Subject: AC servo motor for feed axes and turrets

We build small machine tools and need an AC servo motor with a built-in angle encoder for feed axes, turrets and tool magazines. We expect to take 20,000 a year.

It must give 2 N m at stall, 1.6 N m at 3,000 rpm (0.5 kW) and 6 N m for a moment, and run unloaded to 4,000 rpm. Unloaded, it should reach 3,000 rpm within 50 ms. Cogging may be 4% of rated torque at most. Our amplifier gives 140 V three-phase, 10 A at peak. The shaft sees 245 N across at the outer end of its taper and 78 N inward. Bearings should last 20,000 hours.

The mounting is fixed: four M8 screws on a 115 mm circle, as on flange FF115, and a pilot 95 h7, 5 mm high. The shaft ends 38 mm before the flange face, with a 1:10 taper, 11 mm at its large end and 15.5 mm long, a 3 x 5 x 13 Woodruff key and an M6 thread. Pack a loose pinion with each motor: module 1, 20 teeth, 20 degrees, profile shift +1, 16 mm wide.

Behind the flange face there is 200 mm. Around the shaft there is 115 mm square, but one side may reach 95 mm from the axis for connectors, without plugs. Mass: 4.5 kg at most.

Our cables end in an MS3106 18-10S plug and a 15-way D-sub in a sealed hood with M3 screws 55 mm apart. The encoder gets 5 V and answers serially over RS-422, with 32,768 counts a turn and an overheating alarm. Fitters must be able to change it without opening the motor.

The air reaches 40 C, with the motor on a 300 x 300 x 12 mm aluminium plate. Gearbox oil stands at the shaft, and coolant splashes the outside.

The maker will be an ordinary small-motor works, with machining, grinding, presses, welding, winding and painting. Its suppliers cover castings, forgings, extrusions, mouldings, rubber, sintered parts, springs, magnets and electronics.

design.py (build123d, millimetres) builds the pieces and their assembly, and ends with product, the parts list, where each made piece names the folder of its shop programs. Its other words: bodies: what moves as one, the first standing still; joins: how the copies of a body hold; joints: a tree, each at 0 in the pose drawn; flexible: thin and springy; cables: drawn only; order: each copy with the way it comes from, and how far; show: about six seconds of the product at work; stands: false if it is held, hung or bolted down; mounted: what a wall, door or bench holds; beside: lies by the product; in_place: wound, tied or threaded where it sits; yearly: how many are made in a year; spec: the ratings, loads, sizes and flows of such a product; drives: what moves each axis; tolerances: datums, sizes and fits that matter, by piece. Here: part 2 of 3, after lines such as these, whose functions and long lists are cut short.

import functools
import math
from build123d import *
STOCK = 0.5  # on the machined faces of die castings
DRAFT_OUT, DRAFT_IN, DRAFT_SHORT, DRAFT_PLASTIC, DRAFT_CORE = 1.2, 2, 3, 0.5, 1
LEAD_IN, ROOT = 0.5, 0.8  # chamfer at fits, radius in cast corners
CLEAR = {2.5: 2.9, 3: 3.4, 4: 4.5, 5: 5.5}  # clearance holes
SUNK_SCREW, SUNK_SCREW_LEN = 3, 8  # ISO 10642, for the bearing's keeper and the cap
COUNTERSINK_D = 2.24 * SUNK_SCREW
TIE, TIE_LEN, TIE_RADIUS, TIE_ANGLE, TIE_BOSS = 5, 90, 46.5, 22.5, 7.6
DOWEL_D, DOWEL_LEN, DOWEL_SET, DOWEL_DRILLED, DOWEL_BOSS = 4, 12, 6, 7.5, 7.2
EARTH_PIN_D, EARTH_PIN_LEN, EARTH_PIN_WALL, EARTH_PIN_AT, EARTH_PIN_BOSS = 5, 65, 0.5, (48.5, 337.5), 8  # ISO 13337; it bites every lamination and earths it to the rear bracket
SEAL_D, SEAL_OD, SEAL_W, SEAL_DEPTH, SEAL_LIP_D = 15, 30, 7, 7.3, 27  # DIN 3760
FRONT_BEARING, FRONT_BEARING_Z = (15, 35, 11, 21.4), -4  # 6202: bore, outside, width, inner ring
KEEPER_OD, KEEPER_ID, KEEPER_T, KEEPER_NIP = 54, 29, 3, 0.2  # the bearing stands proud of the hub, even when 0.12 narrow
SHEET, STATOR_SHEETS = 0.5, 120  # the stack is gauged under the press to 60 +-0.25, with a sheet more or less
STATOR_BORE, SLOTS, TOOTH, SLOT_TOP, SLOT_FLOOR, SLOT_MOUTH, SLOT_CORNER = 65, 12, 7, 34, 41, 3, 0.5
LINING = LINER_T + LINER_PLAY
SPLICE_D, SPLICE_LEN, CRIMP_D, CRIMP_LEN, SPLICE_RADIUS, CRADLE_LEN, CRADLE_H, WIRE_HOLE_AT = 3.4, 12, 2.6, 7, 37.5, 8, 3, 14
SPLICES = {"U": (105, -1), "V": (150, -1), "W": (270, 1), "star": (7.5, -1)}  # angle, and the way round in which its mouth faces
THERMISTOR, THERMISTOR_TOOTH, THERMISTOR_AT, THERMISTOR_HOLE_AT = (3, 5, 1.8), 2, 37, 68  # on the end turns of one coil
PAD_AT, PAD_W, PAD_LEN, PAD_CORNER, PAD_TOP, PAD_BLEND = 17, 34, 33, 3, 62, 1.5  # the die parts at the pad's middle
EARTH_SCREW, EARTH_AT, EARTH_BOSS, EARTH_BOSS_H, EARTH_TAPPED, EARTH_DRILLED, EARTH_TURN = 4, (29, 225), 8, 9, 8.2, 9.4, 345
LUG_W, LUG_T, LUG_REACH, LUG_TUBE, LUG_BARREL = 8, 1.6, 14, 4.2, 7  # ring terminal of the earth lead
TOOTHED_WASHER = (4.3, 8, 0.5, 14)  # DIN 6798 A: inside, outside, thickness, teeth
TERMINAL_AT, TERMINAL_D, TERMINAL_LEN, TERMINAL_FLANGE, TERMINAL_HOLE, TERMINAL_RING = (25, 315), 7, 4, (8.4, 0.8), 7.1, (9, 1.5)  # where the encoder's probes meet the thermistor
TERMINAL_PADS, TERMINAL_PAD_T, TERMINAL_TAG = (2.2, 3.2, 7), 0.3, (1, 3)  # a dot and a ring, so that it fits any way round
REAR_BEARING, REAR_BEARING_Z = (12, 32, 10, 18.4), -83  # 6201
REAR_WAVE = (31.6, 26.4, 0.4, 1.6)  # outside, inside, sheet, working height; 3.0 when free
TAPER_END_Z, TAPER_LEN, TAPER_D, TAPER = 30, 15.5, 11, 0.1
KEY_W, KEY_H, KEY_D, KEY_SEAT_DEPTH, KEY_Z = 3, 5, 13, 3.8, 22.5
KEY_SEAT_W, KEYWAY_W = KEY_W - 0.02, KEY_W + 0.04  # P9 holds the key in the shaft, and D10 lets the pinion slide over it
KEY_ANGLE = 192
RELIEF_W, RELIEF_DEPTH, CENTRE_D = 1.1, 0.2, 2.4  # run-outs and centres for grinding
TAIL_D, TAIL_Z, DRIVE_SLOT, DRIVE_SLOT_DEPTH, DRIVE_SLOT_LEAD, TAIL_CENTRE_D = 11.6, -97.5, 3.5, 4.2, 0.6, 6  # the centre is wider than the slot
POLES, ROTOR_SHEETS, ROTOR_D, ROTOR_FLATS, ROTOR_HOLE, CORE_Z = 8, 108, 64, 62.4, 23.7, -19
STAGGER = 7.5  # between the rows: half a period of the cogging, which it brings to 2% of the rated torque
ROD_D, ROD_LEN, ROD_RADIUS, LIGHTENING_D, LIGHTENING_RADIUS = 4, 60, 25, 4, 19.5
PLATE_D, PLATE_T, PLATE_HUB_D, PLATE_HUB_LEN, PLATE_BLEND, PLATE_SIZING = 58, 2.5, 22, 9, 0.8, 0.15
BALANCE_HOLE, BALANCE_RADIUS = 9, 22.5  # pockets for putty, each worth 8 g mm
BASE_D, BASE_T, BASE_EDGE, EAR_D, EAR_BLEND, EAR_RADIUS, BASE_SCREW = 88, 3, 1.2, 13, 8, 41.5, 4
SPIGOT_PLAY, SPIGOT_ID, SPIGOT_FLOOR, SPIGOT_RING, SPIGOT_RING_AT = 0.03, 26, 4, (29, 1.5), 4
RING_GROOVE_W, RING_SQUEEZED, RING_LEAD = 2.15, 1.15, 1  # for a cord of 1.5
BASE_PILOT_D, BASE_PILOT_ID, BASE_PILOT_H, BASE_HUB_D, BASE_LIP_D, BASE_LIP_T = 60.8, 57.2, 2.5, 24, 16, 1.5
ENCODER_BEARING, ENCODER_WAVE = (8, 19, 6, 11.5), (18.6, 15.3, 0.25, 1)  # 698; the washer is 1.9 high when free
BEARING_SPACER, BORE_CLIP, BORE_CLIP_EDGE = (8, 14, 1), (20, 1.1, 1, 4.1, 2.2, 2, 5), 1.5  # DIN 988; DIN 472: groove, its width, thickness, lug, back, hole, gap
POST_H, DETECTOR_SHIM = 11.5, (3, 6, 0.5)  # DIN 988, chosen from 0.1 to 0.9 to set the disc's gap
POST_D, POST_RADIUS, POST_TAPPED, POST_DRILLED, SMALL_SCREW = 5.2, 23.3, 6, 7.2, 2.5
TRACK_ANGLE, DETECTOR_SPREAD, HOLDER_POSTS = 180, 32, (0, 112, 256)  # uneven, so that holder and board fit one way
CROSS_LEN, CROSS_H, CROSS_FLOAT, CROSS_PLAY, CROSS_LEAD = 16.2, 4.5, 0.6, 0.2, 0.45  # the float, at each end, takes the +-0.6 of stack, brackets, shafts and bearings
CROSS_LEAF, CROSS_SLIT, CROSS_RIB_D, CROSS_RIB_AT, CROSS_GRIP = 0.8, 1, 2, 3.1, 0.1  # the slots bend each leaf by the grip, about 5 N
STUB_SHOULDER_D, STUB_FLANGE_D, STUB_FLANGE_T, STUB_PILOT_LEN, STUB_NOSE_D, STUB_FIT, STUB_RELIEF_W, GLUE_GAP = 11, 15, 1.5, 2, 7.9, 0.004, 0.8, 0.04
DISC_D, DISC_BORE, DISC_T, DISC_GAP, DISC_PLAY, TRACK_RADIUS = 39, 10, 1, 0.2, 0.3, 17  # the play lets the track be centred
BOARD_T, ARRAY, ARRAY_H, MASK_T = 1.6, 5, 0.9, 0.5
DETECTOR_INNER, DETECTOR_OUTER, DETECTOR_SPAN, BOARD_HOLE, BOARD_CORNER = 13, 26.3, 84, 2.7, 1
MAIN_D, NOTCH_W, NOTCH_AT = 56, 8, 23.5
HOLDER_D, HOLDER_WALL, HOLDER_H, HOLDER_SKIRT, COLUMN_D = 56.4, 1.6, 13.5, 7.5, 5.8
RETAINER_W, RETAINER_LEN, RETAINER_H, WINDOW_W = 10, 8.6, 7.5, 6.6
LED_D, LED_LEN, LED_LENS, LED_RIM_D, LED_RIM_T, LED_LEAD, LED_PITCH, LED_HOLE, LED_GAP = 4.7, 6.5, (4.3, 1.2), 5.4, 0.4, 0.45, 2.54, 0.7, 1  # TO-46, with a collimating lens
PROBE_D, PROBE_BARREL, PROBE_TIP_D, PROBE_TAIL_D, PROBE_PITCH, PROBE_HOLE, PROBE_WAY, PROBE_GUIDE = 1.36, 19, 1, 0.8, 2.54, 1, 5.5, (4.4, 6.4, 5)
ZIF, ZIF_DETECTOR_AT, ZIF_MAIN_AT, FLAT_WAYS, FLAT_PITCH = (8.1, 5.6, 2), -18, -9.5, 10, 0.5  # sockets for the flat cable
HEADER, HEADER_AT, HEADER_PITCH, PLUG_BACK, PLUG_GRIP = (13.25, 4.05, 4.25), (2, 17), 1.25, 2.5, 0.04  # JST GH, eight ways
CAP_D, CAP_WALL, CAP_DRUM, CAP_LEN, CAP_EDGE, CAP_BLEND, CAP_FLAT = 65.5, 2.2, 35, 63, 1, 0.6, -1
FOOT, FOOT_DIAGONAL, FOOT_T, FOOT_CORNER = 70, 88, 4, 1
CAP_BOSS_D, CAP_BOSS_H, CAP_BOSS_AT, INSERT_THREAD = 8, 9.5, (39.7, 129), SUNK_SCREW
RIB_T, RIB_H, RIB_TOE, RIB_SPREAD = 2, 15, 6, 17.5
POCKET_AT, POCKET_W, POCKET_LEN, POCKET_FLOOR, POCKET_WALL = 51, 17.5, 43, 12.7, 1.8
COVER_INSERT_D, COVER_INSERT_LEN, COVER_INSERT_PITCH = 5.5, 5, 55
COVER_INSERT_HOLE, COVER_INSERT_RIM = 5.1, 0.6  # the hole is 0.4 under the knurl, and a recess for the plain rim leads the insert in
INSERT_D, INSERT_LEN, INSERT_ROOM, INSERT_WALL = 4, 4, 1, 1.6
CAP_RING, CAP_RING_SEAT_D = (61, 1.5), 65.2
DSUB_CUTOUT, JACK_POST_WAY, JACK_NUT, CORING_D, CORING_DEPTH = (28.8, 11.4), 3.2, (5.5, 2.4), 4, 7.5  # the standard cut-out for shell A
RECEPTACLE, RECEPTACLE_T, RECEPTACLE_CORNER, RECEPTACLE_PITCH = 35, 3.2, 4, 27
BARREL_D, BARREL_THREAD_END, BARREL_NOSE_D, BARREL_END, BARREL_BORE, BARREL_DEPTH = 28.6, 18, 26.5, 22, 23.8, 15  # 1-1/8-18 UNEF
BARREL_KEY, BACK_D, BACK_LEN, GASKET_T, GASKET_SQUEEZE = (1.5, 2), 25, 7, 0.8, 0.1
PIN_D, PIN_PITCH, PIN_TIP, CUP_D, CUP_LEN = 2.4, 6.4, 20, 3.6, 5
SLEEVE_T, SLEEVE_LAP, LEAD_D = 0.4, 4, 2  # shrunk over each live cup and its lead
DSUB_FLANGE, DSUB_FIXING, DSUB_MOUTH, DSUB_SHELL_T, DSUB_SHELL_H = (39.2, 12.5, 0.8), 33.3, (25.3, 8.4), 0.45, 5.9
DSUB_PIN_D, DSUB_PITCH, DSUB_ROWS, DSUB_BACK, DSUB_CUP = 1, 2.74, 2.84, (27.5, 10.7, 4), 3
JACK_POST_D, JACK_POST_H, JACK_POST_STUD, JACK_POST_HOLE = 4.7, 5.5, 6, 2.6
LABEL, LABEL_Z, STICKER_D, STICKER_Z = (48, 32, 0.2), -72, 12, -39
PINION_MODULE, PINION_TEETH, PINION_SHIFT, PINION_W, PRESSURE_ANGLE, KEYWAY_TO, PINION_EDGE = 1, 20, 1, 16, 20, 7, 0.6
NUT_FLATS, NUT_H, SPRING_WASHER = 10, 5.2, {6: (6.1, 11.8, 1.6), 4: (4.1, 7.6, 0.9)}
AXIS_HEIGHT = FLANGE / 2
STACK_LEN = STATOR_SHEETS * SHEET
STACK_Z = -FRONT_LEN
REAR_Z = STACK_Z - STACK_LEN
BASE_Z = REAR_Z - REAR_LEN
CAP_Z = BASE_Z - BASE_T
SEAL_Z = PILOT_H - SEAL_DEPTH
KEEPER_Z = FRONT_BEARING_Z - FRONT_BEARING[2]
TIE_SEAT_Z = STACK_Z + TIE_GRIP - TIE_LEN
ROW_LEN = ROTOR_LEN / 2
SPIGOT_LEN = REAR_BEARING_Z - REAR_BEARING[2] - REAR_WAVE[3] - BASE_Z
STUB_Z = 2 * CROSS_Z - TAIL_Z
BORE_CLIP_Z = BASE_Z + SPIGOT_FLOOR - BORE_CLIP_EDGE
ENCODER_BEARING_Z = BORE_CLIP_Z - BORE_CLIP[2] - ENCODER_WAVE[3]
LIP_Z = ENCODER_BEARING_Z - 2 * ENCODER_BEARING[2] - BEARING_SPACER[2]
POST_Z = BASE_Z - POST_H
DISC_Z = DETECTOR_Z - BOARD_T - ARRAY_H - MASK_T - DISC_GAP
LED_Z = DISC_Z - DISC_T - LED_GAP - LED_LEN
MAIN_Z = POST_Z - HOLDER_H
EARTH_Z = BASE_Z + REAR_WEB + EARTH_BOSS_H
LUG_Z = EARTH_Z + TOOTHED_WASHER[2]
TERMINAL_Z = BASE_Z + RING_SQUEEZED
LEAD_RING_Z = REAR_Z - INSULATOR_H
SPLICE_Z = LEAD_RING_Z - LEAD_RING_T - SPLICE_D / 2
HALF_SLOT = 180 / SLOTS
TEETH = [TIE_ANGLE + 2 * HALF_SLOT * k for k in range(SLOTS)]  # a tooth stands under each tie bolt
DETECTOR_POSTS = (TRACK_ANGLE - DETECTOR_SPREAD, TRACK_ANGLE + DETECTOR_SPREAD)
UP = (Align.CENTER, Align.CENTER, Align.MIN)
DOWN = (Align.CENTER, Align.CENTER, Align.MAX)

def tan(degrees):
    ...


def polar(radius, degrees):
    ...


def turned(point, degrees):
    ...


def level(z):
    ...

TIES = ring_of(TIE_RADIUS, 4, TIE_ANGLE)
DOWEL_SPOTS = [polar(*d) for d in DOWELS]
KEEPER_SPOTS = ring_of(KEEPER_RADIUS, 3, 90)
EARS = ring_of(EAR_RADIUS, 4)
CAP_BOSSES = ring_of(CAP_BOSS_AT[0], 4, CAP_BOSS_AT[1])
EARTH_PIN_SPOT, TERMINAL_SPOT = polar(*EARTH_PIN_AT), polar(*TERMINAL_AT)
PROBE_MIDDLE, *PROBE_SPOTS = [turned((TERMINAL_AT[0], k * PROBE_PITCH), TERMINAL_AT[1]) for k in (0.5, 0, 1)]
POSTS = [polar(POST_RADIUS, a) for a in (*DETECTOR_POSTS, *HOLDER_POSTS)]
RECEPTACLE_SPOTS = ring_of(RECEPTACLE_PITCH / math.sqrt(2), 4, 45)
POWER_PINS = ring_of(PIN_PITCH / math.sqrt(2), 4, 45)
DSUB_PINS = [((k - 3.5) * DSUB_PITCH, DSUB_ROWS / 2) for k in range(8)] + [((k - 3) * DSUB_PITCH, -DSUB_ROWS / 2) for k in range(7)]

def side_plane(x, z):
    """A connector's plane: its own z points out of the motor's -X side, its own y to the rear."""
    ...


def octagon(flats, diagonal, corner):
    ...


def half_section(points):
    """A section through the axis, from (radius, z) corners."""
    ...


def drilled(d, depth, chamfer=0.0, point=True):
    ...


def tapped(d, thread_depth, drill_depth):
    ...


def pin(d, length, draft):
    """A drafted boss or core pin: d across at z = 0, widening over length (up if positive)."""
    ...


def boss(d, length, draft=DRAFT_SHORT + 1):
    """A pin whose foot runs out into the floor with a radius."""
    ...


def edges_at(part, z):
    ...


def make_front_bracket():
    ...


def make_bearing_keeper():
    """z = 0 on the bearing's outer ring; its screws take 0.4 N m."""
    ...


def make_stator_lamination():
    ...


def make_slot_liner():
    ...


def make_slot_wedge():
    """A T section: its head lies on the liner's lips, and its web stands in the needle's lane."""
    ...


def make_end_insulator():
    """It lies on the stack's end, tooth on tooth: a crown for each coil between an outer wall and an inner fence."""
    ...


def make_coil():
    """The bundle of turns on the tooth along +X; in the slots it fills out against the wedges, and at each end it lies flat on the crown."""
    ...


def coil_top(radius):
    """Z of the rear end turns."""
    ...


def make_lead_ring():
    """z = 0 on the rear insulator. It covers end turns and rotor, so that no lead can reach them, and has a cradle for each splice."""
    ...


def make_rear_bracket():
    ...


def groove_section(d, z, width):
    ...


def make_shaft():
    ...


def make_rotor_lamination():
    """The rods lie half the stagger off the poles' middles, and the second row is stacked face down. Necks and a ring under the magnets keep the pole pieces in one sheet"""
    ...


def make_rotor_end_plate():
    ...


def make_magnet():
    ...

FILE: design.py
# ======================================================================== encoder


@functools.cache
def base_casting():
    """z = 0 on the rear bracket."""
    top, lip = -POST_H - STOCK, LIP_Z - BASE_Z
    with BuildPart() as body:
        with BuildSketch(level(STOCK)) as outline:
            Circle(BASE_D / 2)
            with Locations(EARS):
                Circle(EAR_D / 2)
            fillet(outline.vertices().filter_by(lambda v: abs(v.X * v.Y) > 1), EAR_BLEND)
        extrude(amount=-BASE_T - STOCK, taper=DRAFT_SHORT)
        fillet(body.edges().group_by(Axis.Z)[0], BASE_EDGE)
        # spigot toward the motor; pilot ring, bearing hub and posts toward the cap
        with Locations((0, 0, SPIGOT_LEN + STOCK)):
            add(boss(REAR_BEARING[1] + 2 * STOCK, -SPIGOT_LEN, DRAFT_IN))
        lean = BASE_PILOT_H * tan(2 * DRAFT_SHORT)
        revolve(half_section([(BASE_PILOT_D / 2, -BASE_T), (BASE_PILOT_D / 2 - lean, -BASE_T - BASE_PILOT_H), (BASE_PILOT_ID / 2 + lean, -BASE_T - BASE_PILOT_H), (BASE_PILOT_ID / 2, -BASE_T)]), Axis.Z)
        with Locations((0, 0, lip - BASE_LIP_T)):
            add(pin(BASE_HUB_D, BASE_LIP_T - BASE_T - lip, DRAFT_SHORT))
        with Locations([(*p, top) for p in POSTS]):
            add(pin(POST_D, -BASE_T - top, DRAFT_SHORT))
        fillet(edges_at(body, -BASE_T).filter_by(lambda edge: math.hypot((edge @ 0).X, (edge @ 0).Y) < BASE_PILOT_D / 2 - 1), ROOT)
        # cored holes
        with Locations((0, 0, SPIGOT_FLOOR)):
            add(pin(SPIGOT_ID - 1, SPIGOT_LEN + STOCK - SPIGOT_FLOOR, DRAFT_SHORT), mode=Mode.SUBTRACT)
        fillet(edges_at(body, SPIGOT_FLOOR), ROOT)
        with Locations((0, 0, lip + STOCK)):
            add(pin(BASE_LIP_D - 3 * STOCK, -BASE_LIP_T - STOCK, 2 * DRAFT_SHORT), mode=Mode.SUBTRACT)
            add(pin(ENCODER_BEARING[1] - 4 * STOCK, SPIGOT_FLOOR - lip - STOCK, DRAFT_IN + 0.2), mode=Mode.SUBTRACT)
    return body.part


SPIGOT_D = REAR_BEARING[1] - SPIGOT_PLAY
SPIGOT_GROOVE_D = REAR_BEARING[1] - 2 * RING_SQUEEZED


def make_encoder_base():
    spigot, groove, seat, lip, clip = SPIGOT_D / 2, SPIGOT_GROOVE_D / 2, ENCODER_BEARING[1] / 2, LIP_Z - BASE_Z, BORE_CLIP_Z - BASE_Z
    low, high = SPIGOT_RING_AT - RING_GROOVE_W / 2, SPIGOT_RING_AT + RING_GROOVE_W / 2
    with BuildPart() as base:
        add(base_casting())
        # face, spigot and the bearings' seat with its lip, in one chucking; then the posts' tops
        revolve(half_section([(BASE_D, 0), (spigot, 0), (spigot, low), (groove, low), (groove, high), (spigot, high), (spigot, SPIGOT_LEN - LEAD_IN), (spigot - LEAD_IN, SPIGOT_LEN),
                              (seat + LEAD_IN, SPIGOT_LEN), (seat + LEAD_IN, SPIGOT_FLOOR), (seat, SPIGOT_FLOOR - LEAD_IN), (seat, lip), (BASE_LIP_D / 2, lip), (BASE_LIP_D / 2, -BASE_D), (0, -BASE_D), (0, BASE_D), (BASE_D, BASE_D)]),
                Axis.Z, mode=Mode.SUBTRACT)
        with Locations((0, 0, clip)):
            Cylinder(BORE_CLIP[0] / 2, BORE_CLIP[1], align=DOWN, mode=Mode.SUBTRACT)
        with Locations([(*p, -POST_H) for p in POSTS]):
            Cylinder(POST_D, 2 * STOCK, align=DOWN, mode=Mode.SUBTRACT)
        with Locations(EARS):
            Hole(CLEAR[BASE_SCREW] / 2)
        with Locations(PROBE_MIDDLE):
            Hole(PROBE_WAY / 2)
        with Locations(CAP_BOSSES):
            CounterSinkHole(CLEAR[SUNK_SCREW] / 2, COUNTERSINK_D / 2, counter_sink_angle=90)
        with Locations([Location((*p, -POST_H), (180, 0, 0)) for p in POSTS]):
            add(tapped(SMALL_SCREW, POST_TAPPED, POST_DRILLED), mode=Mode.SUBTRACT)
    return base.part


STUB_SEAT_D = ENCODER_BEARING[0] + STUB_FIT
STUB_RELIEF = (ENCODER_BEARING[0] - 2 * RELIEF_DEPTH, LIP_Z - DISC_Z, STUB_RELIEF_W)  # diameter, rear flank, width


def stub_outline(stock=0.0):
    """(radius, z) from the slotted end to the flange's rim; z = 0 on the disc's seat."""
    nose, seat, end, start, shoulder = STUB_NOSE_D / 2, STUB_SEAT_D / 2 + stock, STUB_Z - DISC_Z, ENCODER_BEARING_Z - DISC_Z, LIP_Z - DISC_Z
    return [(nose - 0.3, end), (nose, end - 0.3), (nose, start + LEAD_IN), (seat, start), (seat, shoulder), (STUB_SHOULDER_D / 2, shoulder), (STUB_SHOULDER_D / 2, STUB_FLANGE_T), (STUB_FLANGE_D / 2, STUB_FLANGE_T)]


def make_encoder_shaft():
    end, pilot = STUB_Z - DISC_Z, (DISC_BORE - DISC_PLAY) / 2
    with BuildPart() as stub:
        revolve(half_section([(0, end), *stub_outline(), (STUB_FLANGE_D / 2, 0), (pilot, 0), (pilot, 0.3 - STUB_PILOT_LEN), (pilot - 0.3, -STUB_PILOT_LEN), (0, -STUB_PILOT_LEN)]), Axis.Z)
        revolve(groove_section(*STUB_RELIEF), Axis.Z, mode=Mode.SUBTRACT)
        with BuildSketch(Plane.XZ):  # the drive slot, with a lead-in that finds the cross blind
            half = [(DRIVE_SLOT / 2, end - DRIVE_SLOT_DEPTH), (DRIVE_SLOT / 2, end - DRIVE_SLOT_LEAD), (DRIVE_SLOT / 2 + DRIVE_SLOT_LEAD, end)]
            Polygon(*half, *[(-x, z) for x, z in half[::-1]], align=None)
        extrude(amount=STUB_NOSE_D, both=True, mode=Mode.SUBTRACT)
    return stub.part


def make_coupling_cross():
    """An Oldham cross of two bars. At each end of a bar a hairpin leaf presses the stiff arm's rib on the slot's flank, so that tolerance and wear leave no backlash."""
    side, over = (DRIVE_SLOT - CROSS_PLAY) / 2, (DRIVE_SLOT + CROSS_GRIP) / 2
    with BuildPart() as bar:
        with BuildSketch():
            Rectangle(CROSS_LEN, 2 * side)
            with GridLocations(2 * CROSS_RIB_AT, 2 * over - CROSS_RIB_D, 2, 2):
                Circle(CROSS_RIB_D / 2)
            with Locations((0, side - CROSS_LEAF)):
                Rectangle(CROSS_LEN - 2 * CROSS_SLIT, CROSS_SLIT, align=(Align.CENTER, Align.MAX), mode=Mode.SUBTRACT)
                Rectangle(2 * (side + CROSS_SLIT) - CROSS_PLAY, CROSS_LEAF, align=(Align.CENTER, Align.MIN), mode=Mode.SUBTRACT)
            Rectangle(2 * side, 2 * side)
        extrude(amount=CROSS_H)
        with BuildSketch(Plane.YZ):  # lead-in
            half = [(over + CROSS_LEAD, 0), (over + CROSS_LEAD, CROSS_H - 4 * CROSS_LEAD), (over - CROSS_LEAD, CROSS_H)]
            Polygon(*half, *[(-y, z) for y, z in half[::-1]], align=None)
        extrude(amount=CROSS_LEN, both=True, mode=Mode.INTERSECT)
    with BuildPart() as cross:
        with Locations(Location(), Rot(180, 0, 90)):
            add(bar.part)
    return cross.part


def make_led_holder():
    """z = 0 on the base's posts; the main board lies on its far rim."""
    inner = HOLDER_D / 2 - HOLDER_WALL
    with BuildPart() as holder:
        high = HOLDER_H + HOLDER_SKIRT
        revolve(half_section([(HOLDER_D / 2, -HOLDER_H), (HOLDER_D / 2 - high * tan(DRAFT_PLASTIC), HOLDER_SKIRT), (inner + high * tan(DRAFT_CORE), HOLDER_SKIRT), (inner, -HOLDER_H)]), Axis.Z)
        with BuildSketch(level(-HOLDER_H)):
            with Locations([Rot(0, 0, a) * Pos(POST_RADIUS, 0) for a in HOLDER_POSTS]):
                Circle(COLUMN_D / 2)
                Rectangle(inner + HOLDER_WALL / 3 - POST_RADIUS, COLUMN_D - 2, align=(Align.MIN, Align.CENTER))
        extrude(amount=HOLDER_H, taper=DRAFT_PLASTIC)
        # the LED's retainer reaches over the disc on two arms, between which the flat cable passes
        with BuildSketch(level(-HOLDER_H)):
            with Locations((RETAINER_LEN / 2 - TRACK_RADIUS, 0)):
                Rectangle(inner + HOLDER_WALL / 3 - TRACK_RADIUS + RETAINER_LEN / 2, RETAINER_W, align=(Align.MAX, Align.CENTER))
            with Locations((-RETAINER_LEN / 2 - TRACK_RADIUS, 0)):
                Rectangle(HOLDER_D, WINDOW_W, align=(Align.MAX, Align.CENTER), mode=Mode.SUBTRACT)
        extrude(amount=RETAINER_H, taper=DRAFT_PLASTIC)
        # a lug guides the thermistor's probes
        with BuildSketch(level(-HOLDER_H)):
            with Locations(Rot(0, 0, TERMINAL_AT[1]) * Pos(inner + HOLDER_WALL / 3, PROBE_PITCH / 2)):
                Rectangle(*PROBE_GUIDE[:2], align=(Align.MAX, Align.CENTER))
        extrude(amount=PROBE_GUIDE[2], taper=DRAFT_PLASTIC)
        with Locations([(*p, -HOLDER_H) for p in PROBE_SPOTS]):
            add(pin(PROBE_D + 0.1, PROBE_GUIDE[2], DRAFT_PLASTIC), mode=Mode.SUBTRACT)
        with Locations([(*polar(POST_RADIUS, a), -HOLDER_H) for a in HOLDER_POSTS]):
            add(pin(CLEAR[SMALL_SCREW] - 0.2, HOLDER_H, DRAFT_PLASTIC), mode=Mode.SUBTRACT)
        with Locations((-TRACK_RADIUS, 0, LED_Z + LED_RIM_T - POST_Z)):
            add(pin(LED_D + 0.1, RETAINER_H, DRAFT_PLASTIC), mode=Mode.SUBTRACT)
            add(pin(LED_RIM_D + 0.2, -RETAINER_H, DRAFT_PLASTIC), mode=Mode.SUBTRACT)
    return holder.part


def on_board(spot):
    """Both boards face the rear: their own y is the motor's -Y."""
    return spot[0], -spot[1]


def make_detector_board():
    with BuildPart() as board:
        with BuildSketch() as outline:
            Circle(DETECTOR_OUTER)
            Circle(DETECTOR_INNER, mode=Mode.SUBTRACT)
            Polygon((0, 0), polar(HOLDER_D, TRACK_ANGLE - DETECTOR_SPAN / 2), polar(HOLDER_D, TRACK_ANGLE + DETECTOR_SPAN / 2), align=None, mode=Mode.INTERSECT)
            with Locations((-NOTCH_AT, 0)):
                Rectangle(NOTCH_W, NOTCH_W, align=(Align.MAX, Align.CENTER), mode=Mode.SUBTRACT)
            fillet(outline.vertices(), BOARD_CORNER)
            with Locations([on_board(polar(POST_RADIUS, a)) for a in DETECTOR_POSTS]):
                Circle(BOARD_HOLE / 2, mode=Mode.SUBTRACT)
        extrude(amount=BOARD_T)
    return board.part


def make_main_board():
    with BuildPart() as board:
        with BuildSketch() as outline:
            Circle(MAIN_D / 2)
            with Locations((-NOTCH_AT, 0)):
                Rectangle(NOTCH_W, NOTCH_W, align=(Align.MAX, Align.CENTER), mode=Mode.SUBTRACT)
            fillet(outline.vertices().filter_by(lambda v: v.X < 0), BOARD_CORNER)
            with Locations([on_board(polar(POST_RADIUS, a)) for a in HOLDER_POSTS]):
                Circle(BOARD_HOLE / 2, mode=Mode.SUBTRACT)
            with Locations([(-TRACK_RADIUS, way * LED_PITCH / 2) for way in (1, -1)]):
                Circle(LED_HOLE / 2, mode=Mode.SUBTRACT)
            with Locations([on_board(p) for p in PROBE_SPOTS]):
                Circle(PROBE_HOLE / 2, mode=Mode.SUBTRACT)
        extrude(amount=BOARD_T)
    return board.part


# ======================================================================== encoder cap; z = 0 on the base


def cap_flat(z):
    """X of the flat that carries the D-sub, which leans by the draft."""
    return CAP_FLAT - (z + CAP_DRUM) * tan(DRAFT_PLASTIC)


def stepped_drum(wall):
    """The drum, cut back to its middle behind CAP_DRUM; with a wall, the room in it."""
    with BuildPart() as drum:
        with BuildSketch():
            Circle(CAP_D / 2 - wall)
        extrude(amount=wall - CAP_LEN, taper=DRAFT_CORE if wall else DRAFT_PLASTIC)
        with BuildSketch(Plane.XZ):
            step, end = wall - CAP_DRUM, -CAP_LEN - 1
            Polygon((-CAP_D, end), (cap_flat(end) + wall, end), (cap_flat(step) + wall, step), (-CAP_D, step), align=None)
        extrude(amount=CAP_D, both=True, mode=Mode.SUBTRACT)
        arcs = drum.edges().filter_by(GeomType.CIRCLE).filter_by_position(Axis.Z, -CAP_LEN - 1, -1)
        fillet(arcs, CAP_EDGE)
    return drum.part


@functools.cache
def cap_room():
    """What the core forms."""
    end = CAP_WALL - CAP_LEN
    with BuildPart() as room:
        add(stepped_drum(CAP_WALL))
        # the pocket's walls, and the blocks that carry the inserts, stand on the end wall
        with BuildSketch(level(end)) as walls:
            with Locations((POCKET_FLOOR + POCKET_WALL, 0)):
                Rectangle(POCKET_W, POCKET_LEN + 2 * POCKET_WALL, align=(Align.MAX, Align.CENTER))
            chamfer(walls.vertices().group_by(Axis.X)[-1], 0.7 * POCKET_WALL)
        extrude(amount=POCKET_W / 2 + POCKET_WALL - POCKET_AT - end, taper=DRAFT_PLASTIC, mode=Mode.SUBTRACT)
        with BuildSketch(level(end)):
            with Locations((CAP_FLAT + COVER_INSERT_LEN + INSERT_ROOM + INSERT_WALL, 0)):
                Rectangle(POCKET_W, CAP_D, align=(Align.MAX, Align.CENTER))
        extrude(amount=COVER_INSERT_D / 2 + INSERT_WALL - POCKET_AT - end, taper=DRAFT_PLASTIC, mode=Mode.SUBTRACT)
        # behind each jack post, one rib keeps its nut from turning, and the nut stands on another
        for across, top in (((DSUB_FIXING + JACK_NUT[0] + INSERT_WALL) / 2, JACK_NUT[0] / 2), (DSUB_FIXING / 2, -JACK_NUT[0] / math.sqrt(3) - 0.1)):
            with BuildSketch(level(end)):
                with Locations([(POCKET_FLOOR, way * across) for way in (1, -1)]):
                    Rectangle(POCKET_WALL + JACK_NUT[1], INSERT_WALL, align=(Align.MIN, Align.CENTER))
            extrude(amount=top - POCKET_AT - end, taper=DRAFT_PLASTIC, mode=Mode.SUBTRACT)
        Cylinder(CAP_RING_SEAT_D / 2, RING_SQUEEZED, align=DOWN)
        with Locations([(*p, -INSERT_LEN - 3 * INSERT_ROOM) for p in CAP_BOSSES]):
            Cylinder(INSERT_D / 2, INSERT_LEN + 3 * INSERT_ROOM, align=UP)
    return room.part


COVER_INSERT_SPOTS = [(way * COVER_INSERT_PITCH / 2, 0) for way in (1, -1)]
JACK_POST_SPOTS = [(way * DSUB_FIXING / 2, 0) for way in (1, -1)]


@functools.cache
def cap_pocket():
    """What the slide forms: the D-sub's pocket, cut-out and fixing holes, and two holes for inserts. The cable's hood seals on the flat round the pocket."""
    with BuildPart() as pocket:
        with BuildSketch(side_plane(CAP_FLAT, -POCKET_AT)):
            Rectangle(POCKET_LEN, POCKET_W)
        extrude(amount=CAP_FLAT - POCKET_FLOOR, taper=DRAFT_CORE)
        with BuildSketch(side_plane(POCKET_FLOOR, -POCKET_AT)):
            add(d_shape(*DSUB_CUTOUT, 2.5))
            with Locations(JACK_POST_SPOTS):
                Circle(JACK_POST_WAY / 2)
        extrude(amount=-POCKET_WALL - 0.5, taper=DRAFT_CORE)
        with Locations(side_plane(CAP_FLAT, -POCKET_AT)):
            with Locations(COVER_INSERT_SPOTS):
                Cylinder(COVER_INSERT_HOLE / 2, COVER_INSERT_LEN + INSERT_ROOM, align=DOWN)
                Cylinder(COVER_INSERT_D / 2, cap_flat(-POCKET_AT) - CAP_FLAT + COVER_INSERT_RIM, align=DOWN)
    return pocket.part


def make_encoder_cap():
    with BuildPart() as foot:
        with BuildSketch():
            add(octagon(FOOT, FOOT_DIAGONAL, FOOT_CORNER))
        extrude(amount=-RIB_H - 1, taper=DRAFT_CORE)
        Cylinder(CAP_D / 2 + CAP_BLEND, CAP_LEN + 1, align=DOWN)
    with BuildPart() as rib:
        root, toe = CAP_D / 2 - 1, FOOT / 2 / math.cos(math.radians(45 - RIB_SPREAD)) + 1
        with BuildSketch(level(-FOOT_T)):
            with Locations((root, 0)):
                Rectangle(toe - root, RIB_T, align=(Align.MIN, Align.CENTER))
        extrude(amount=FOOT_T - RIB_H - 1, taper=DRAFT_CORE)
        with BuildSketch(Plane.XZ):
            Polygon((root - 1, -RIB_H - 2.2), (toe, 1 - RIB_TOE), (toe, 0), (root - 1, 0), align=None)
        extrude(amount=RIB_T, both=True, mode=Mode.INTERSECT)
    with BuildPart() as cap:
        with Locations((0, 0, -FOOT_T)):
            Box(2 * FOOT, 2 * FOOT, FOOT_T, align=UP)
        add(stepped_drum(0))
        fillet(edges_at(cap, -FOOT_T).filter_by(GeomType.CIRCLE), CAP_BLEND)
        for spread in (RIB_SPREAD, -RIB_SPREAD):
            with PolarLocations(0, 4, 45 + spread):
                add(rib.part)
        add(foot.part, mode=Mode.INTERSECT)
        with Locations([(*p, -CAP_BOSS_H) for p in CAP_BOSSES]):  # screw bosses, each tied to the drum
            add(pin(CAP_BOSS_D - 0.2, CAP_BOSS_H - FOOT_T, DRAFT_CORE))
        with BuildSketch(level(-FOOT_T)):
            with PolarLocations(CAP_BOSS_AT[0], 4, CAP_BOSS_AT[1]):
                Rectangle(CAP_BOSS_AT[0] - CAP_D / 2 + 1, RIB_T, align=(Align.MAX, Align.CENTER))
        extrude(amount=FOOT_T - CAP_BOSS_H, taper=DRAFT_CORE)
        add(cap_room(), mode=Mode.SUBTRACT)
        add(cap_pocket(), mode=Mode.SUBTRACT)
        with Locations([(CAP_FLAT + CAP_WALL + CORING_D / 2, way * (POCKET_LEN / 2 + POCKET_WALL + CORING_D / 2), CORING_DEPTH - CAP_LEN) for way in (1, -1)]):
            add(pin(CORING_D, -CORING_DEPTH, DRAFT_CORE), mode=Mode.SUBTRACT)  # the blocks behind the cover inserts are cored from the end
    return cap.part


# ======================================================================== pinion

PINION_D = PINION_MODULE * (PINION_TEETH + 2 + 2 * PINION_SHIFT)

def make_pinion():
    """The large end of its taper is up."""
    pitch, tip, alpha = PINION_MODULE * PINION_TEETH / 2, PINION_D / 2, math.radians(PRESSURE_ANGLE)
    root, base = tip - 2.25 * PINION_MODULE, pitch * math.cos(alpha)
    involute = lambda a: math.tan(a) - a
    half = lambda r: math.degrees((math.pi / 2 + 2 * PINION_SHIFT * math.tan(alpha)) / PINION_TEETH + involute(alpha) - involute(math.acos(base / r)))
    radii = [root + (tip - root) * k / 4 for k in range(5)]
    with BuildPart() as pinion:
        with BuildSketch():
            with BuildLine():
                for k in range(PINION_TEETH):
                    middle, step = 360 * k / PINION_TEETH, 360 / PINION_TEETH
                    Spline(*[polar(r, middle - half(r)) for r in radii])
                    ThreePointArc(polar(tip, middle - half(tip)), polar(tip, middle), polar(tip, middle + half(tip)))
                    Spline(*[polar(r, middle + half(r)) for r in radii[::-1]])
                    ThreePointArc(polar(root, middle + half(root)), polar(root, middle + step / 2), polar(root, middle + step - half(root)))
            make_face()
        extrude(amount=PINION_W)
        revolve(half_section([(tip - PINION_EDGE, PINION_W), (tip + PINION_EDGE, PINION_W - 2 * PINION_EDGE), (tip + PINION_EDGE, PINION_W)]), Axis.Z, mode=Mode.SUBTRACT)
        Cone((TAPER_D - TAPER * PINION_W) / 2, TAPER_D / 2, PINION_W, align=UP, mode=Mode.SUBTRACT)
        Box(KEYWAY_TO, KEYWAY_W, PINION_W, align=(Align.MIN, Align.CENTER, Align.MIN), mode=Mode.SUBTRACT)
    return pinion.part


# ======================================================================== bought parts


def make_cap_screw(d, length):
    """ISO 4762"""
    head, key = {4: (7, 3), 5: (8.5, 4)}[d]
    with BuildPart() as screw:
        Cylinder(head / 2, d, align=UP)
        fillet(screw.edges().sort_by(Axis.Z)[-1], 0.15 * d)
        Cylinder(d / 2, length, align=DOWN)
        chamfer(screw.edges().sort_by(Axis.Z)[0], 0.12 * d)
        with BuildSketch(level(d)):
            RegularPolygon(key / 2, 6, major_radius=False)
        extrude(amount=-0.55 * d, mode=Mode.SUBTRACT)
    return screw.part


def make_pan_screw(d, length):
    """ISO 7045"""
    high = {2.5: 2.1, 4: 3.1}[d]
    with BuildPart() as screw:
        Cylinder(d, high, align=UP)
        fillet(screw.edges().sort_by(Axis.Z)[-1], 0.55 * high)
        Cylinder(d / 2, length, align=DOWN)
        chamfer(screw.edges().sort_by(Axis.Z)[0], 0.12 * d)
        with BuildSketch(level(high)):
            for turn in (20, 110):
                Rectangle(1.2 * d, 0.28 * d, rotation=turn)
        extrude(amount=-0.6 * high, taper=8, mode=Mode.SUBTRACT)
    return screw.part


def make_countersunk_screw(d, length):
    """ISO 10642"""
    with BuildPart() as screw:
        revolve(half_section([(0, 0), (COUNTERSINK_D / 2, 0), (d / 2, (d - COUNTERSINK_D) / 2), (d / 2, 0.3 - length), (d / 2 - 0.3, -length), (0, -length)]), Axis.Z)
        with BuildSketch():
            RegularPolygon(1, 6, major_radius=False)
        extrude(amount=-1.3, mode=Mode.SUBTRACT)
    return screw.part


def make_nut(d, flats, high):
    """ISO 4032"""
    flat, corner, bore, mouth = flats / 2, flats / math.sqrt(3), d / 2, 0.05 * d
    drop = (corner - flat) * tan(30)
    with BuildPart() as nut:
        with BuildSketch():
            RegularPolygon(flat, 6, major_radius=False)
        extrude(amount=high)
        revolve(half_section([(bore + mouth, 0), (flat - 0.1, 0), (corner + 0.1, drop + 0.1), (corner + 0.1, high - drop - 0.1), (flat - 0.1, high), (bore + mouth, high), (bore, high - mouth), (bore, mouth)]), Axis.Z, mode=Mode.INTERSECT)
    return nut.part


def make_toothed_washer():
    """DIN 6798 A, pressed flat."""
    inside, outside, thick, teeth = TOOTHED_WASHER
    with BuildPart() as washer:
        add(make_ring(inside, outside, thick))
        with PolarLocations(outside / 2, teeth):
            Box((outside - inside) / 2, 0.3, 4 * thick, mode=Mode.SUBTRACT)
    return washer.part


def make_earth_pin():
    """ISO 13337"""
    with BuildPart() as spring_pin:
        Cylinder(EARTH_PIN_D / 2, EARTH_PIN_LEN, align=DOWN)
        chamfer(spring_pin.edges().filter_by(GeomType.CIRCLE), EARTH_PIN_WALL / 2)
        Hole(EARTH_PIN_D / 2 - EARTH_PIN_WALL)
        Box(EARTH_PIN_D, EARTH_PIN_WALL, EARTH_PIN_LEN, align=(Align.MIN, Align.CENTER, Align.MAX), mode=Mode.SUBTRACT)
    return spring_pin.part


def make_spring_washer(d):
    """DIN 127 B"""
    inside, outside, thick = SPRING_WASHER[d]
    with BuildPart() as washer:
        Cylinder(outside / 2, thick, align=UP)
        Hole(inside / 2)
        fillet(washer.edges().filter_by(GeomType.CIRCLE), 0.15 * thick)
        with Locations(Location((outside / 2, 0, thick / 2), (20, 0, 0))):
            Box(outside / 2 + 1, 0.3 * thick, 4 * thick, mode=Mode.SUBTRACT)
    return washer.part


def make_woodruff_key():
    with BuildPart() as key:
        with BuildSketch():
            with Locations((0, KEY_H - KEY_D / 2)):
                Circle(KEY_D / 2)
            Rectangle(2 * KEY_D, KEY_D, align=(Align.CENTER, Align.MIN), mode=Mode.INTERSECT)
        extrude(amount=KEY_W)
        chamfer(key.edges(), 0.15)
    return key.part


def make_dowel(d, length):
    """ISO 2338"""
    with BuildPart() as dowel:
        Cylinder(d / 2, length, align=UP)
        chamfer(dowel.edges().filter_by(GeomType.CIRCLE), 0.1 * d)
    return dowel.part


def make_ring(inside, outside, high, edge=0.0):
    with BuildPart() as ring:
        Cylinder(outside / 2, high, align=UP)
        Hole(inside / 2)
        if edge:
            chamfer(ring.edges().filter_by(GeomType.CIRCLE), edge)
    return ring.part


def ball_row(bearing):
    """The radius on which the balls run, and their own."""
    bore, outside = bearing[:2]
    return (bore + outside) / 4, 0.15 * (outside - bore)


def make_inner_ring(bearing):
    bore, _, width, shoulder = bearing
    track, ball = ball_row(bearing)
    with BuildPart() as ring:
        add(make_ring(bore, shoulder, width, 0.3))
        with Locations((0, 0, width / 2)):
            Torus(track, ball + 0.05, mode=Mode.SUBTRACT)
    return ring.part


def make_outer_ring(bearing):
    """With its row of balls and its two seals, which lie a little below its faces."""
    bore, outside, width, shoulder = bearing
    inner, land, rim = shoulder / 2 + 0.1, (outside - shoulder + bore) / 2, outside / 2
    with BuildPart() as ring:
        half = [(inner, 0.3), (land, 0.3), (land, 0), (rim - 0.3, 0), (rim, 0.3)]
        revolve(half_section(half + [(r, width - z) for r, z in half[::-1]]), Axis.Z)
        with Locations((0, 0, width / 2)):
            Torus(*ball_row(bearing))
    return ring.part


def make_shaft_seal():
    """DIN 3760 A; its open side with the spring faces +z, toward the driven machine's oil."""
    r, h, w = SEAL_D / 2, (SEAL_OD - SEAL_D) / 2, SEAL_W
    case = [(0.93, 0), (1, 0.1), (1, 0.9), (0.93, 1), (0.76, 1), (0.72, 0.95), (0.72, 0.28)]
    lip = [(0.3, 0.28), (0.25, 0.42), (0.3, 0.56), (0.3, 0.76), (0.36, 0.8), (0.36, 0.88), (0.3, 0.95), (0.23, 0.95), (0, 0.72), (0.205, 0.28), (0.22, 0)]
    with BuildPart() as seal:
        with BuildSketch(Plane.XZ):
            with BuildLine():
                Polyline(*[(r + a * h, b * w) for a, b in case], *[(r + a * w, b * w) for a, b in lip], close=True)
            make_face()
            with Locations((r + 0.34 * w, 0.66 * w)):
                Circle(0.07 * w)
        revolve(axis=Axis.Z)
    return seal.part


def make_o_ring(bore, cord):
    with BuildPart() as ring:
        Torus((bore + cord) / 2, cord / 2)
    return ring.part


def make_wave_washer(sizes):
    outside, inside, sheet, high = sizes
    wave = (high - sheet) / 2
    rims = [Edge.make_spline([(*polar(d / 2, a), wave + wave * math.cos(math.radians(3 * a))) for a in range(0, 360, 10)], periodic=True) for d in (inside, outside)]
    with BuildPart() as washer:
        extrude(Face.make_surface_from_curves(*rims), amount=sheet, dir=(0, 0, 1))
    return washer.part


def make_circlip(sizes):
    groove, _, thick, lug, back, hole, wide, gap = sizes
    inner, across = groove / 2, gap / 2 + wide / 2
    with BuildPart() as ring:
        with BuildSketch() as flat:
            with Locations((0, 0.2 * back)):
                Circle(inner + 0.8 * back)
            with Locations((-across, -0.6 * inner), (across, -0.6 * inner)):
                Rectangle(wide, inner + lug, align=(Align.CENTER, Align.MAX))
            Circle(inner + lug, mode=Mode.INTERSECT)
            Circle(inner, mode=Mode.SUBTRACT)
            Rectangle(gap, inner + 2 * lug, align=(Align.CENTER, Align.MAX), mode=Mode.SUBTRACT)
            fillet(flat.vertices(), 0.15 * back)
            down = math.sqrt((inner + lug - hole) ** 2 - across**2)
            with Locations((-across, -down), (across, -down)):
                Circle(hole / 2, mode=Mode.SUBTRACT)
        extrude(amount=thick)
    return ring.part


def make_bore_circlip():
    """DIN 472"""
    groove, _, thick, lug, back, hole, gap = BORE_CLIP
    outer, across = groove / 2, gap / 2 + hole
    reach = outer - lug + hole
    with BuildPart() as ring:
        with BuildSketch() as flat:
            Circle(outer + back)
            with Locations((0, -0.2 * back)):
                Circle(outer - 0.8 * back, mode=Mode.SUBTRACT)
            with Locations(Rot(0, 0, math.degrees(math.asin(across / reach))) * Pos(-gap / 4, -outer)):
                Rectangle(2 * hole + gap / 2, 2 * lug)
            mirror(about=Plane.YZ)
            Circle(outer, mode=Mode.INTERSECT)
            Rectangle(gap, groove, align=(Align.CENTER, Align.MAX), mode=Mode.SUBTRACT)
            fillet(flat.vertices(), 0.2 * back)
            with Locations([(way * across, -math.sqrt(reach**2 - across**2)) for way in (1, -1)]):
                Circle(hole / 2, mode=Mode.SUBTRACT)
        extrude(amount=thick)
    return ring.part


def make_putty():
    with BuildPart() as putty:
        Cylinder((BALANCE_HOLE - GLUE_GAP) / 2, PLATE_T, align=UP)
    return putty.part


def make_insert(outside, length, mouth=0.0):
    with BuildPart() as insert:
        Cylinder(outside / 2, length, align=DOWN)
        add(drilled(INSERT_THREAD, length, mouth, False), mode=Mode.SUBTRACT)
    return insert.part


def make_cover_insert():
    with BuildPart() as insert:
        add(make_insert(COVER_INSERT_HOLE, COVER_INSERT_LEN, LEAD_IN))  # the knurl is as wide as the rim, and is drawn at the hole that it melts into
        with BuildSketch():
            Circle(COVER_INSERT_D / 2)
            Circle(COVER_INSERT_HOLE / 2, mode=Mode.SUBTRACT)
        extrude(amount=-COVER_INSERT_RIM)
    return insert.part


def make_earth_lug():
    with BuildPart() as lug:
        with BuildSketch():
            Circle(LUG_W / 2)
            with Locations((LUG_W / 4, 0)):
                Rectangle(LUG_W / 2 + 0.2, LUG_W)
            Circle(4.3 / 2, mode=Mode.SUBTRACT)
        extrude(amount=LUG_T)
        with BuildSketch(Plane.YZ.offset(LUG_W / 2)):
            with Locations((0, LUG_T / 2)):
                RectangleRounded(LUG_W, LUG_T, 0.2 * LUG_T)
        with BuildSketch(Plane.YZ.offset(LUG_REACH - LUG_BARREL)):
            with Locations((0, LUG_TUBE / 2)):
                RectangleRounded(LUG_TUBE, LUG_TUBE, LUG_TUBE / 2 - 0.02)
        loft()
        for d, mode in ((LUG_TUBE, Mode.ADD), (2.6, Mode.SUBTRACT)):
            with BuildSketch(Plane.YZ.offset(LUG_REACH)):
                with Locations((0, LUG_TUBE / 2)):
                    Circle(d / 2)
            extrude(amount=-LUG_BARREL, mode=mode)
    return lug.part


def receptacle_flange(hole):
    with BuildSketch() as flange:
        RectangleRounded(RECEPTACLE, RECEPTACLE, RECEPTACLE_CORNER)
        with Locations(RECEPTACLE_SPOTS):
            Circle(3.05 / 2, mode=Mode.SUBTRACT)
        Circle(hole / 2, mode=Mode.SUBTRACT)
    return flange.sketch


def make_receptacle_shell():
    bore, barrel, nose = BARREL_BORE / 2, BARREL_D / 2, BARREL_NOSE_D / 2
    with BuildPart() as shell:
        extrude(receptacle_flange(BARREL_BORE), amount=RECEPTACLE_T)
        chamfer(shell.faces().sort_by(Axis.Z)[-1].outer_wire().edges(), 0.4)
        revolve(half_section([(bore - 1.5, -BACK_LEN), (BACK_D / 2, -BACK_LEN), (BACK_D / 2, 0), (barrel, 0), (barrel, BARREL_THREAD_END), (nose, BARREL_THREAD_END + 1), (nose, BARREL_END - 0.3), (nose - 0.3, BARREL_END),
                              (bore + 0.3, BARREL_END), (bore, BARREL_END - 0.3), (bore, 1 - BACK_LEN), (bore - 1.5, 1 - BACK_LEN)]), Axis.Z)
        with Locations((0, bore + 0.5, BARREL_END - BARREL_DEPTH)):  # polarising key
            Box(BARREL_KEY[0], BARREL_KEY[1] + 0.5, BARREL_DEPTH - 1, align=(Align.CENTER, Align.MAX, Align.MIN))
    return shell.part


def make_receptacle_insert():
    with BuildPart() as insert:
        with BuildSketch(level(1 - BACK_LEN)):
            Circle(BARREL_BORE / 2)
            with Locations(POWER_PINS):
                Circle(CUP_D / 2, mode=Mode.SUBTRACT)
        extrude(amount=BARREL_END - BARREL_DEPTH + BACK_LEN - 1)
    return insert.part


def make_contact(d, tip, body_d, front, back):
    """A round-nosed pin with a solder cup behind."""
    with BuildPart() as contact:
        Cylinder(d / 2, tip, align=UP)
        fillet(contact.edges().sort_by(Axis.Z)[-1], 0.45 * d)
        with Locations((0, 0, back)):
            Cylinder(body_d / 2, front - back, align=UP)
            Cylinder(0.35 * body_d, body_d, align=UP, mode=Mode.SUBTRACT)
    return contact.part


def make_cup_sleeve():
    """z = 0 at the cup's mouth; it reaches from the insert onto the lead."""
    inside = [((CUP_D + GLUE_GAP) / 2, CUP_LEN + 1), ((CUP_D + GLUE_GAP) / 2, 0), (LEAD_D / 2, -SLEEVE_LAP / 2), (LEAD_D / 2, -SLEEVE_LAP)]
    with BuildPart() as sleeve:
        revolve(half_section(inside + [(r + SLEEVE_T, z) for r, z in inside[::-1]]), Axis.Z)
    return sleeve.part


def make_splice_sleeve():
    """Along y."""
    with BuildPart() as sleeve:
        with BuildSketch(Plane.XZ):
            RectangleRounded(SPLICE_D, SPLICE_D, SPLICE_D / 3)
            Circle(CRIMP_D / 2, mode=Mode.SUBTRACT)
        extrude(amount=SPLICE_LEN / 2, both=True)
    return sleeve.part


def make_splice_crimp():
    """As it is when closed on its wires."""
    with BuildPart() as crimp:
        Cylinder(CRIMP_D / 2, CRIMP_LEN, rotation=(90, 0, 0))
    return crimp.part


def make_terminal_contact(inside, outside, tag_at):
    """A pad of the thermistor's terminal, with its solder tag; z = 0 under the terminal's flange."""
    with BuildPart() as contact:
        with BuildSketch(level(-TERMINAL_FLANGE[1])):
            Circle(outside / 2)
            if inside:
                Circle(inside / 2, mode=Mode.SUBTRACT)
        extrude(amount=TERMINAL_PAD_T)
        with Locations((0, tag_at, -TERMINAL_FLANGE[1])):
            Cylinder(TERMINAL_TAG[0] / 2, TERMINAL_FLANGE[1] + TERMINAL_LEN + TERMINAL_TAG[1], align=UP)
    return contact.part


def make_terminal_dot():
    return make_terminal_contact(0, TERMINAL_PADS[0], 0)


def make_terminal_ring():
    return make_terminal_contact(*TERMINAL_PADS[1:], PROBE_PITCH)


def make_terminal_body():
    contacts = [make_terminal_dot(), make_terminal_ring()]
    with BuildPart() as body:
        Cylinder(TERMINAL_D / 2, TERMINAL_LEN, align=UP)
        Cylinder(TERMINAL_FLANGE[0] / 2, TERMINAL_FLANGE[1], align=DOWN)
        add(contacts, mode=Mode.SUBTRACT)
    return body.part


def make_probe():
    """z = 0 on the main board; drawn as fitted, with its plunger pushed in by 2."""
    with BuildPart() as probe:
        Cylinder(PROBE_TIP_D / 2, TERMINAL_Z - TERMINAL_FLANGE[1] - MAIN_Z, align=UP)
        fillet(probe.edges().sort_by(Axis.Z)[-1], 0.3 * PROBE_TIP_D)
        Cylinder(PROBE_D / 2, PROBE_BARREL, align=UP)
        Cylinder(PROBE_TAIL_D / 2, BOARD_T + 0.6, align=DOWN)
    return probe.part


def make_receptacle_gasket():
    with BuildPart() as gasket:
        extrude(receptacle_flange(BACK_D + 1), amount=GASKET_T)
    return gasket.part


def d_shape(length, width, corner):
    with BuildSketch() as shape:
        Trapezoid(length + 1, width, 80, rotation=180)
        fillet(shape.vertices(), corner)
    return shape.sketch


def make_dsub_shell():
    length, width, thick = DSUB_FLANGE
    with BuildPart() as shell:
        with BuildSketch():
            RectangleRounded(length, width, 1)
            with Locations(JACK_POST_SPOTS):
                Circle(3.1 / 2, mode=Mode.SUBTRACT)
        extrude(amount=thick)
        extrude(d_shape(DSUB_MOUTH[0] + 2 * DSUB_SHELL_T, DSUB_MOUTH[1] + 2 * DSUB_SHELL_T, 2.5 + DSUB_SHELL_T), amount=thick + DSUB_SHELL_H)
        extrude(d_shape(*DSUB_BACK[:2], 3), amount=-DSUB_BACK[2])  # rear shell
        extrude(d_shape(*DSUB_MOUTH, 2.5), amount=thick + DSUB_SHELL_H, both=True, mode=Mode.SUBTRACT)
    return shell.part


def make_dsub_insulator():
    with BuildPart() as insulator:
        extrude(d_shape(*DSUB_MOUTH, 2.5), amount=DSUB_FLANGE[2] + 0.5)
        extrude(d_shape(*DSUB_MOUTH, 2.5), amount=-DSUB_BACK[2])
        with Locations(DSUB_PINS):
            Hole(1.5 * DSUB_PIN_D / 2)
    return insulator.part


def make_jack_post():
    with BuildPart() as post:
        Cylinder(JACK_POST_D / 2, JACK_POST_H, align=UP)
        chamfer(post.edges().sort_by(Axis.Z)[-1], 0.4)
        Cylinder(INSERT_THREAD / 2, JACK_POST_STUD, align=DOWN)
        with Locations((0, 0, JACK_POST_H)):
            add(drilled(JACK_POST_HOLE, JACK_POST_H - 1.5, 0.2), mode=Mode.SUBTRACT)
    return post.part


def make_block(length, width, high):
    with BuildPart() as block:
        Box(length, width, high, align=UP)
    return block.part


def make_sticker():
    with BuildPart() as sticker:
        Cylinder(STICKER_D / 2, LABEL[2], align=UP)
    return sticker.part


def make_led():
    with BuildPart() as led:
        with Locations((0, 0, LED_LEN)):
            Cylinder(LED_LENS[0] / 2, 2 * LED_LENS[1], align=DOWN)
        fillet(led.edges().sort_by(Axis.Z)[-1], LED_LENS[1])
        Cylinder(LED_D / 2, LED_LEN - LED_LENS[1], align=UP)
        Cylinder(LED_RIM_D / 2, LED_RIM_T, align=UP)
        with Locations([(0, way * LED_PITCH / 2) for way in (1, -1)]):
            Cylinder(LED_LEAD / 2, LED_Z - MAIN_Z + BOARD_T + 0.6, align=DOWN)
    return led.part


def make_flat_cable_socket():
    """Its mouth faces -x."""
    with BuildPart() as socket:
        Box(ZIF[1], ZIF[0], ZIF[2], align=UP)
        with Locations((-ZIF[1] / 2, 0, ZIF[2] / 2)):
            Box(ZIF[1], 5.6, 0.4, mode=Mode.SUBTRACT)
    return socket.part


def plug_section(grip=0.0):
    """The plug's nose, with the rib that keys it."""
    with BuildSketch(Plane.XZ) as nose:
        with Locations((0, HEADER[2] / 2)):
            Rectangle(HEADER[0] - 2.5 + grip, HEADER[2] - 1.8 + grip)
            with Locations((HEADER[0] / 4, HEADER[2] / 2 - 0.9)):
                Rectangle(1, 0.8)
    return nose.sketch


def make_harness_header():
    """Its mouth faces +y."""
    with BuildPart() as header:
        Box(*HEADER, align=UP)
        extrude(Pos(0, HEADER[1] / 2, 0) * plug_section(), amount=HEADER[1] - 1, mode=Mode.SUBTRACT)
    return header.part


def make_harness_plug():
    with BuildPart() as plug:
        extrude(plug_section(PLUG_GRIP), amount=HEADER[1] - 1)
        with Locations((0, 0, HEADER[2] / 2)):
            Box(HEADER[0] - 1.5, PLUG_BACK, HEADER[2] - 1, align=(Align.CENTER, Align.MIN, Align.CENTER))
    return plug.part


# ======================================================================== assembly

MOTOR = Location(Plane((0, 0, AXIS_HEIGHT), x_dir=(0, 1, 0), z_dir=(1, 0, 0)))
RECEPTACLE_PLANE = side_plane(-PAD_TOP - GASKET_T + GASKET_SQUEEZE, REAR_Z - PAD_AT)
DSUB_PLANE = side_plane(POCKET_FLOOR, CAP_Z - POCKET_AT)
JACK_NUT_Z = (CAP_LEN - CAP_WALL - POCKET_AT) * tan(DRAFT_PLASTIC) - POCKET_WALL - JACK_NUT[1]
ROWS = [(CORE_Z - PLATE_T, -STAGGER / 2), (CORE_Z - PLATE_T - ROW_LEN, STAGGER / 2)]  # front face and turn of each row of the rotor
LIVE_PINS, EARTH_CONTACT = {"U": 0, "V": 3, "W": 2}, 1


def at(z, spot=(0, 0), turn=0, rearward=False):
    """A place in the motor frame; rearward turns the piece's z to the rear."""
    return MOTOR * Pos(*spot, z) * Rot(0, 0, turn) * Rot(180 * rearward, 0, 0)


def on_rotor(z, spot=(0, 0), turn=0, rearward=False):
    return at(z, turned(spot, KEY_ANGLE), turn + KEY_ANGLE, rearward)


def on_plane(plane, spot=(0, 0), z=0, turn=0):
    return MOTOR * Location(plane) * Pos(*spot, z) * Rot(0, 0, turn)


def lying(place):
    return Location((place[0], place[1], 0), (0, 0, place[2]))


if __name__ == "__main__":
    stator_lamination, rotor_lamination, end_plate = make_stator_lamination(), make_rotor_lamination(), make_rotor_end_plate()
    liner, wedge, coil, insulator, magnet = make_slot_liner(), make_slot_wedge(), make_coil(), make_end_insulator(), make_magnet()
    dowel, rod = make_dowel(DOWEL_D, DOWEL_LEN), make_dowel(ROD_D, ROD_LEN)
    tie_bolt, base_screw = make_cap_screw(TIE, TIE_LEN), make_cap_screw(BASE_SCREW, 8)
    receptacle_screw, detector_screw, holder_screw = make_pan_screw(SMALL_SCREW, 10), make_pan_screw(SMALL_SCREW, 6), make_pan_screw(SMALL_SCREW, 20)
    sunk_screw, insert, cover_insert = make_countersunk_screw(SUNK_SCREW, SUNK_SCREW_LEN), make_insert(INSERT_D, INSERT_LEN), make_cover_insert()
    power_pin = make_contact(PIN_D, PIN_TIP, CUP_D, BARREL_END - BARREL_DEPTH, -BACK_LEN - CUP_LEN)
    signal_pin = make_contact(DSUB_PIN_D, DSUB_FLANGE[2] + DSUB_SHELL_H - 0.5, 1.5 * DSUB_PIN_D, DSUB_FLANGE[2] + 0.5, -DSUB_BACK[2] - DSUB_CUP)
    small_inner, small_outer, jack_post, flat_socket = make_inner_ring(ENCODER_BEARING), make_outer_ring(ENCODER_BEARING), make_jack_post(), make_flat_cable_socket()
    stack_middle = STACK_Z - STACK_LEN / 2
    splice, crimp, sleeve, putty, probe = make_splice_sleeve(), make_splice_crimp(), make_cup_sleeve(), make_putty(), make_probe()
    jack_nut, shim = make_nut(INSERT_THREAD, *JACK_NUT), make_ring(*DETECTOR_SHIM)
    small_bearings = (ENCODER_BEARING_Z - ENCODER_BEARING[2], LIP_Z)
    track = polar(TRACK_RADIUS, TRACK_ANGLE)
    assembly = Compound(children=[
        at(0) * make_front_bracket(),  # Front bracket-1
        *[at(STACK_Z - SHEET * (k + 1)) * stator_lamination for k in range(STATOR_SHEETS)],  # Stator lamination
        *[at(z, turn=TIE_ANGLE, rearward=z < STACK_Z) * insulator for z in (STACK_Z, REAR_Z)],  # End insulator
        *[at(stack_middle, turn=a + HALF_SLOT) * liner for a in TEETH],  # Slot liner
        *[at(stack_middle, turn=a) * coil for a in TEETH],  # Stator coil
        *[at(stack_middle, polar(SLOT_TOP + LINING, a + HALF_SLOT), a + HALF_SLOT) * wedge for a in TEETH],  # Slot wedge
        at(coil_top(THERMISTOR_AT), polar(THERMISTOR_AT, TEETH[THERMISTOR_TOOTH]), TEETH[THERMISTOR_TOOTH], rearward=True) * Rot(0, -HALF_SLOT, 0) * make_block(*THERMISTOR),  # Thermistor-1
        at(LEAD_RING_Z) * make_lead_ring(),  # Lead ring-1
        *[at(SPLICE_Z, polar(SPLICE_RADIUS, a), a) * splice for a, _ in SPLICES.values()],  # Splice sleeve
        *[at(SPLICE_Z, polar(SPLICE_RADIUS, a), a) * crimp for a, _ in SPLICES.values()],  # Splice crimp
        at(STACK_Z, EARTH_PIN_SPOT, EARTH_PIN_AT[1]) * make_earth_pin(),  # Earth pin-1
        *[at(z, p) * dowel for z in (STACK_Z + DOWEL_SET - DOWEL_LEN, REAR_Z - DOWEL_SET) for p in DOWEL_SPOTS],  # Dowel
        at(REAR_Z) * make_rear_bracket(),  # Rear bracket-1
        *[at(TIE_SEAT_Z, p, rearward=True) * tie_bolt for p in TIES],  # Tie bolt
        at(SEAL_Z) * make_shaft_seal(),  # Shaft seal-1
        at(KEEPER_Z) * make_outer_ring(FRONT_BEARING),  # Front bearing outer ring-1
        at(KEEPER_Z, turn=180, rearward=True) * make_bearing_keeper(),  # Bearing keeper-1
        *[at(KEEPER_Z - KEEPER_T, p, rearward=True) * sunk_screw for p in KEEPER_SPOTS],  # Keeper screw with thread lock
        at(REAR_BEARING_Z - REAR_BEARING[2]) * make_outer_ring(REAR_BEARING),  # Rear bearing outer ring-1
        at(BASE_Z + SPIGOT_LEN) * make_wave_washer(REAR_WAVE),  # Rear wave washer-1
        at(EARTH_Z, polar(*EARTH_AT)) * make_toothed_washer(),  # Earth toothed washer-1
        at(LUG_Z, polar(*EARTH_AT), EARTH_TURN) * make_earth_lug(),  # Earth ring terminal-1
        at(LUG_Z + LUG_T, polar(*EARTH_AT)) * make_spring_washer(EARTH_SCREW),  # Earth lock washer-1
        at(LUG_Z + LUG_T + SPRING_WASHER[EARTH_SCREW][2], polar(*EARTH_AT)) * make_pan_screw(EARTH_SCREW, 10),  # Earth screw-1
        at(TERMINAL_Z, TERMINAL_SPOT, TERMINAL_AT[1]) * make_terminal_body(),  # Thermistor terminal body-1
        at(TERMINAL_Z, TERMINAL_SPOT, TERMINAL_AT[1]) * make_terminal_dot(),  # Thermistor terminal dot-1
        at(TERMINAL_Z, TERMINAL_SPOT, TERMINAL_AT[1]) * make_terminal_ring(),  # Thermistor terminal ring-1
        at(BASE_Z + RING_SQUEEZED / 2, TERMINAL_SPOT) * make_o_ring(*TERMINAL_RING),  # Terminal O-ring-1
        on_plane(side_plane(-PAD_TOP, REAR_Z - PAD_AT)) * make_receptacle_gasket(),  # Receptacle gasket-1
        on_plane(RECEPTACLE_PLANE) * make_receptacle_shell(),  # Power receptacle shell-1
        on_plane(RECEPTACLE_PLANE) * make_receptacle_insert(),  # Power receptacle insert-1
        *[on_plane(RECEPTACLE_PLANE, p) * power_pin for p in POWER_PINS],  # Power contact
        *[on_plane(RECEPTACLE_PLANE, POWER_PINS[k], -BACK_LEN - CUP_LEN) * sleeve for k in LIVE_PINS.values()],  # Cup sleeve
        *[on_plane(RECEPTACLE_PLANE, p, RECEPTACLE_T) * receptacle_screw for p in RECEPTACLE_SPOTS],  # Receptacle screw with thread lock
        on_rotor(0) * make_shaft(),  # Shaft-1
        on_rotor(CORE_Z, rearward=True) * end_plate,  # Rotor end plate-1
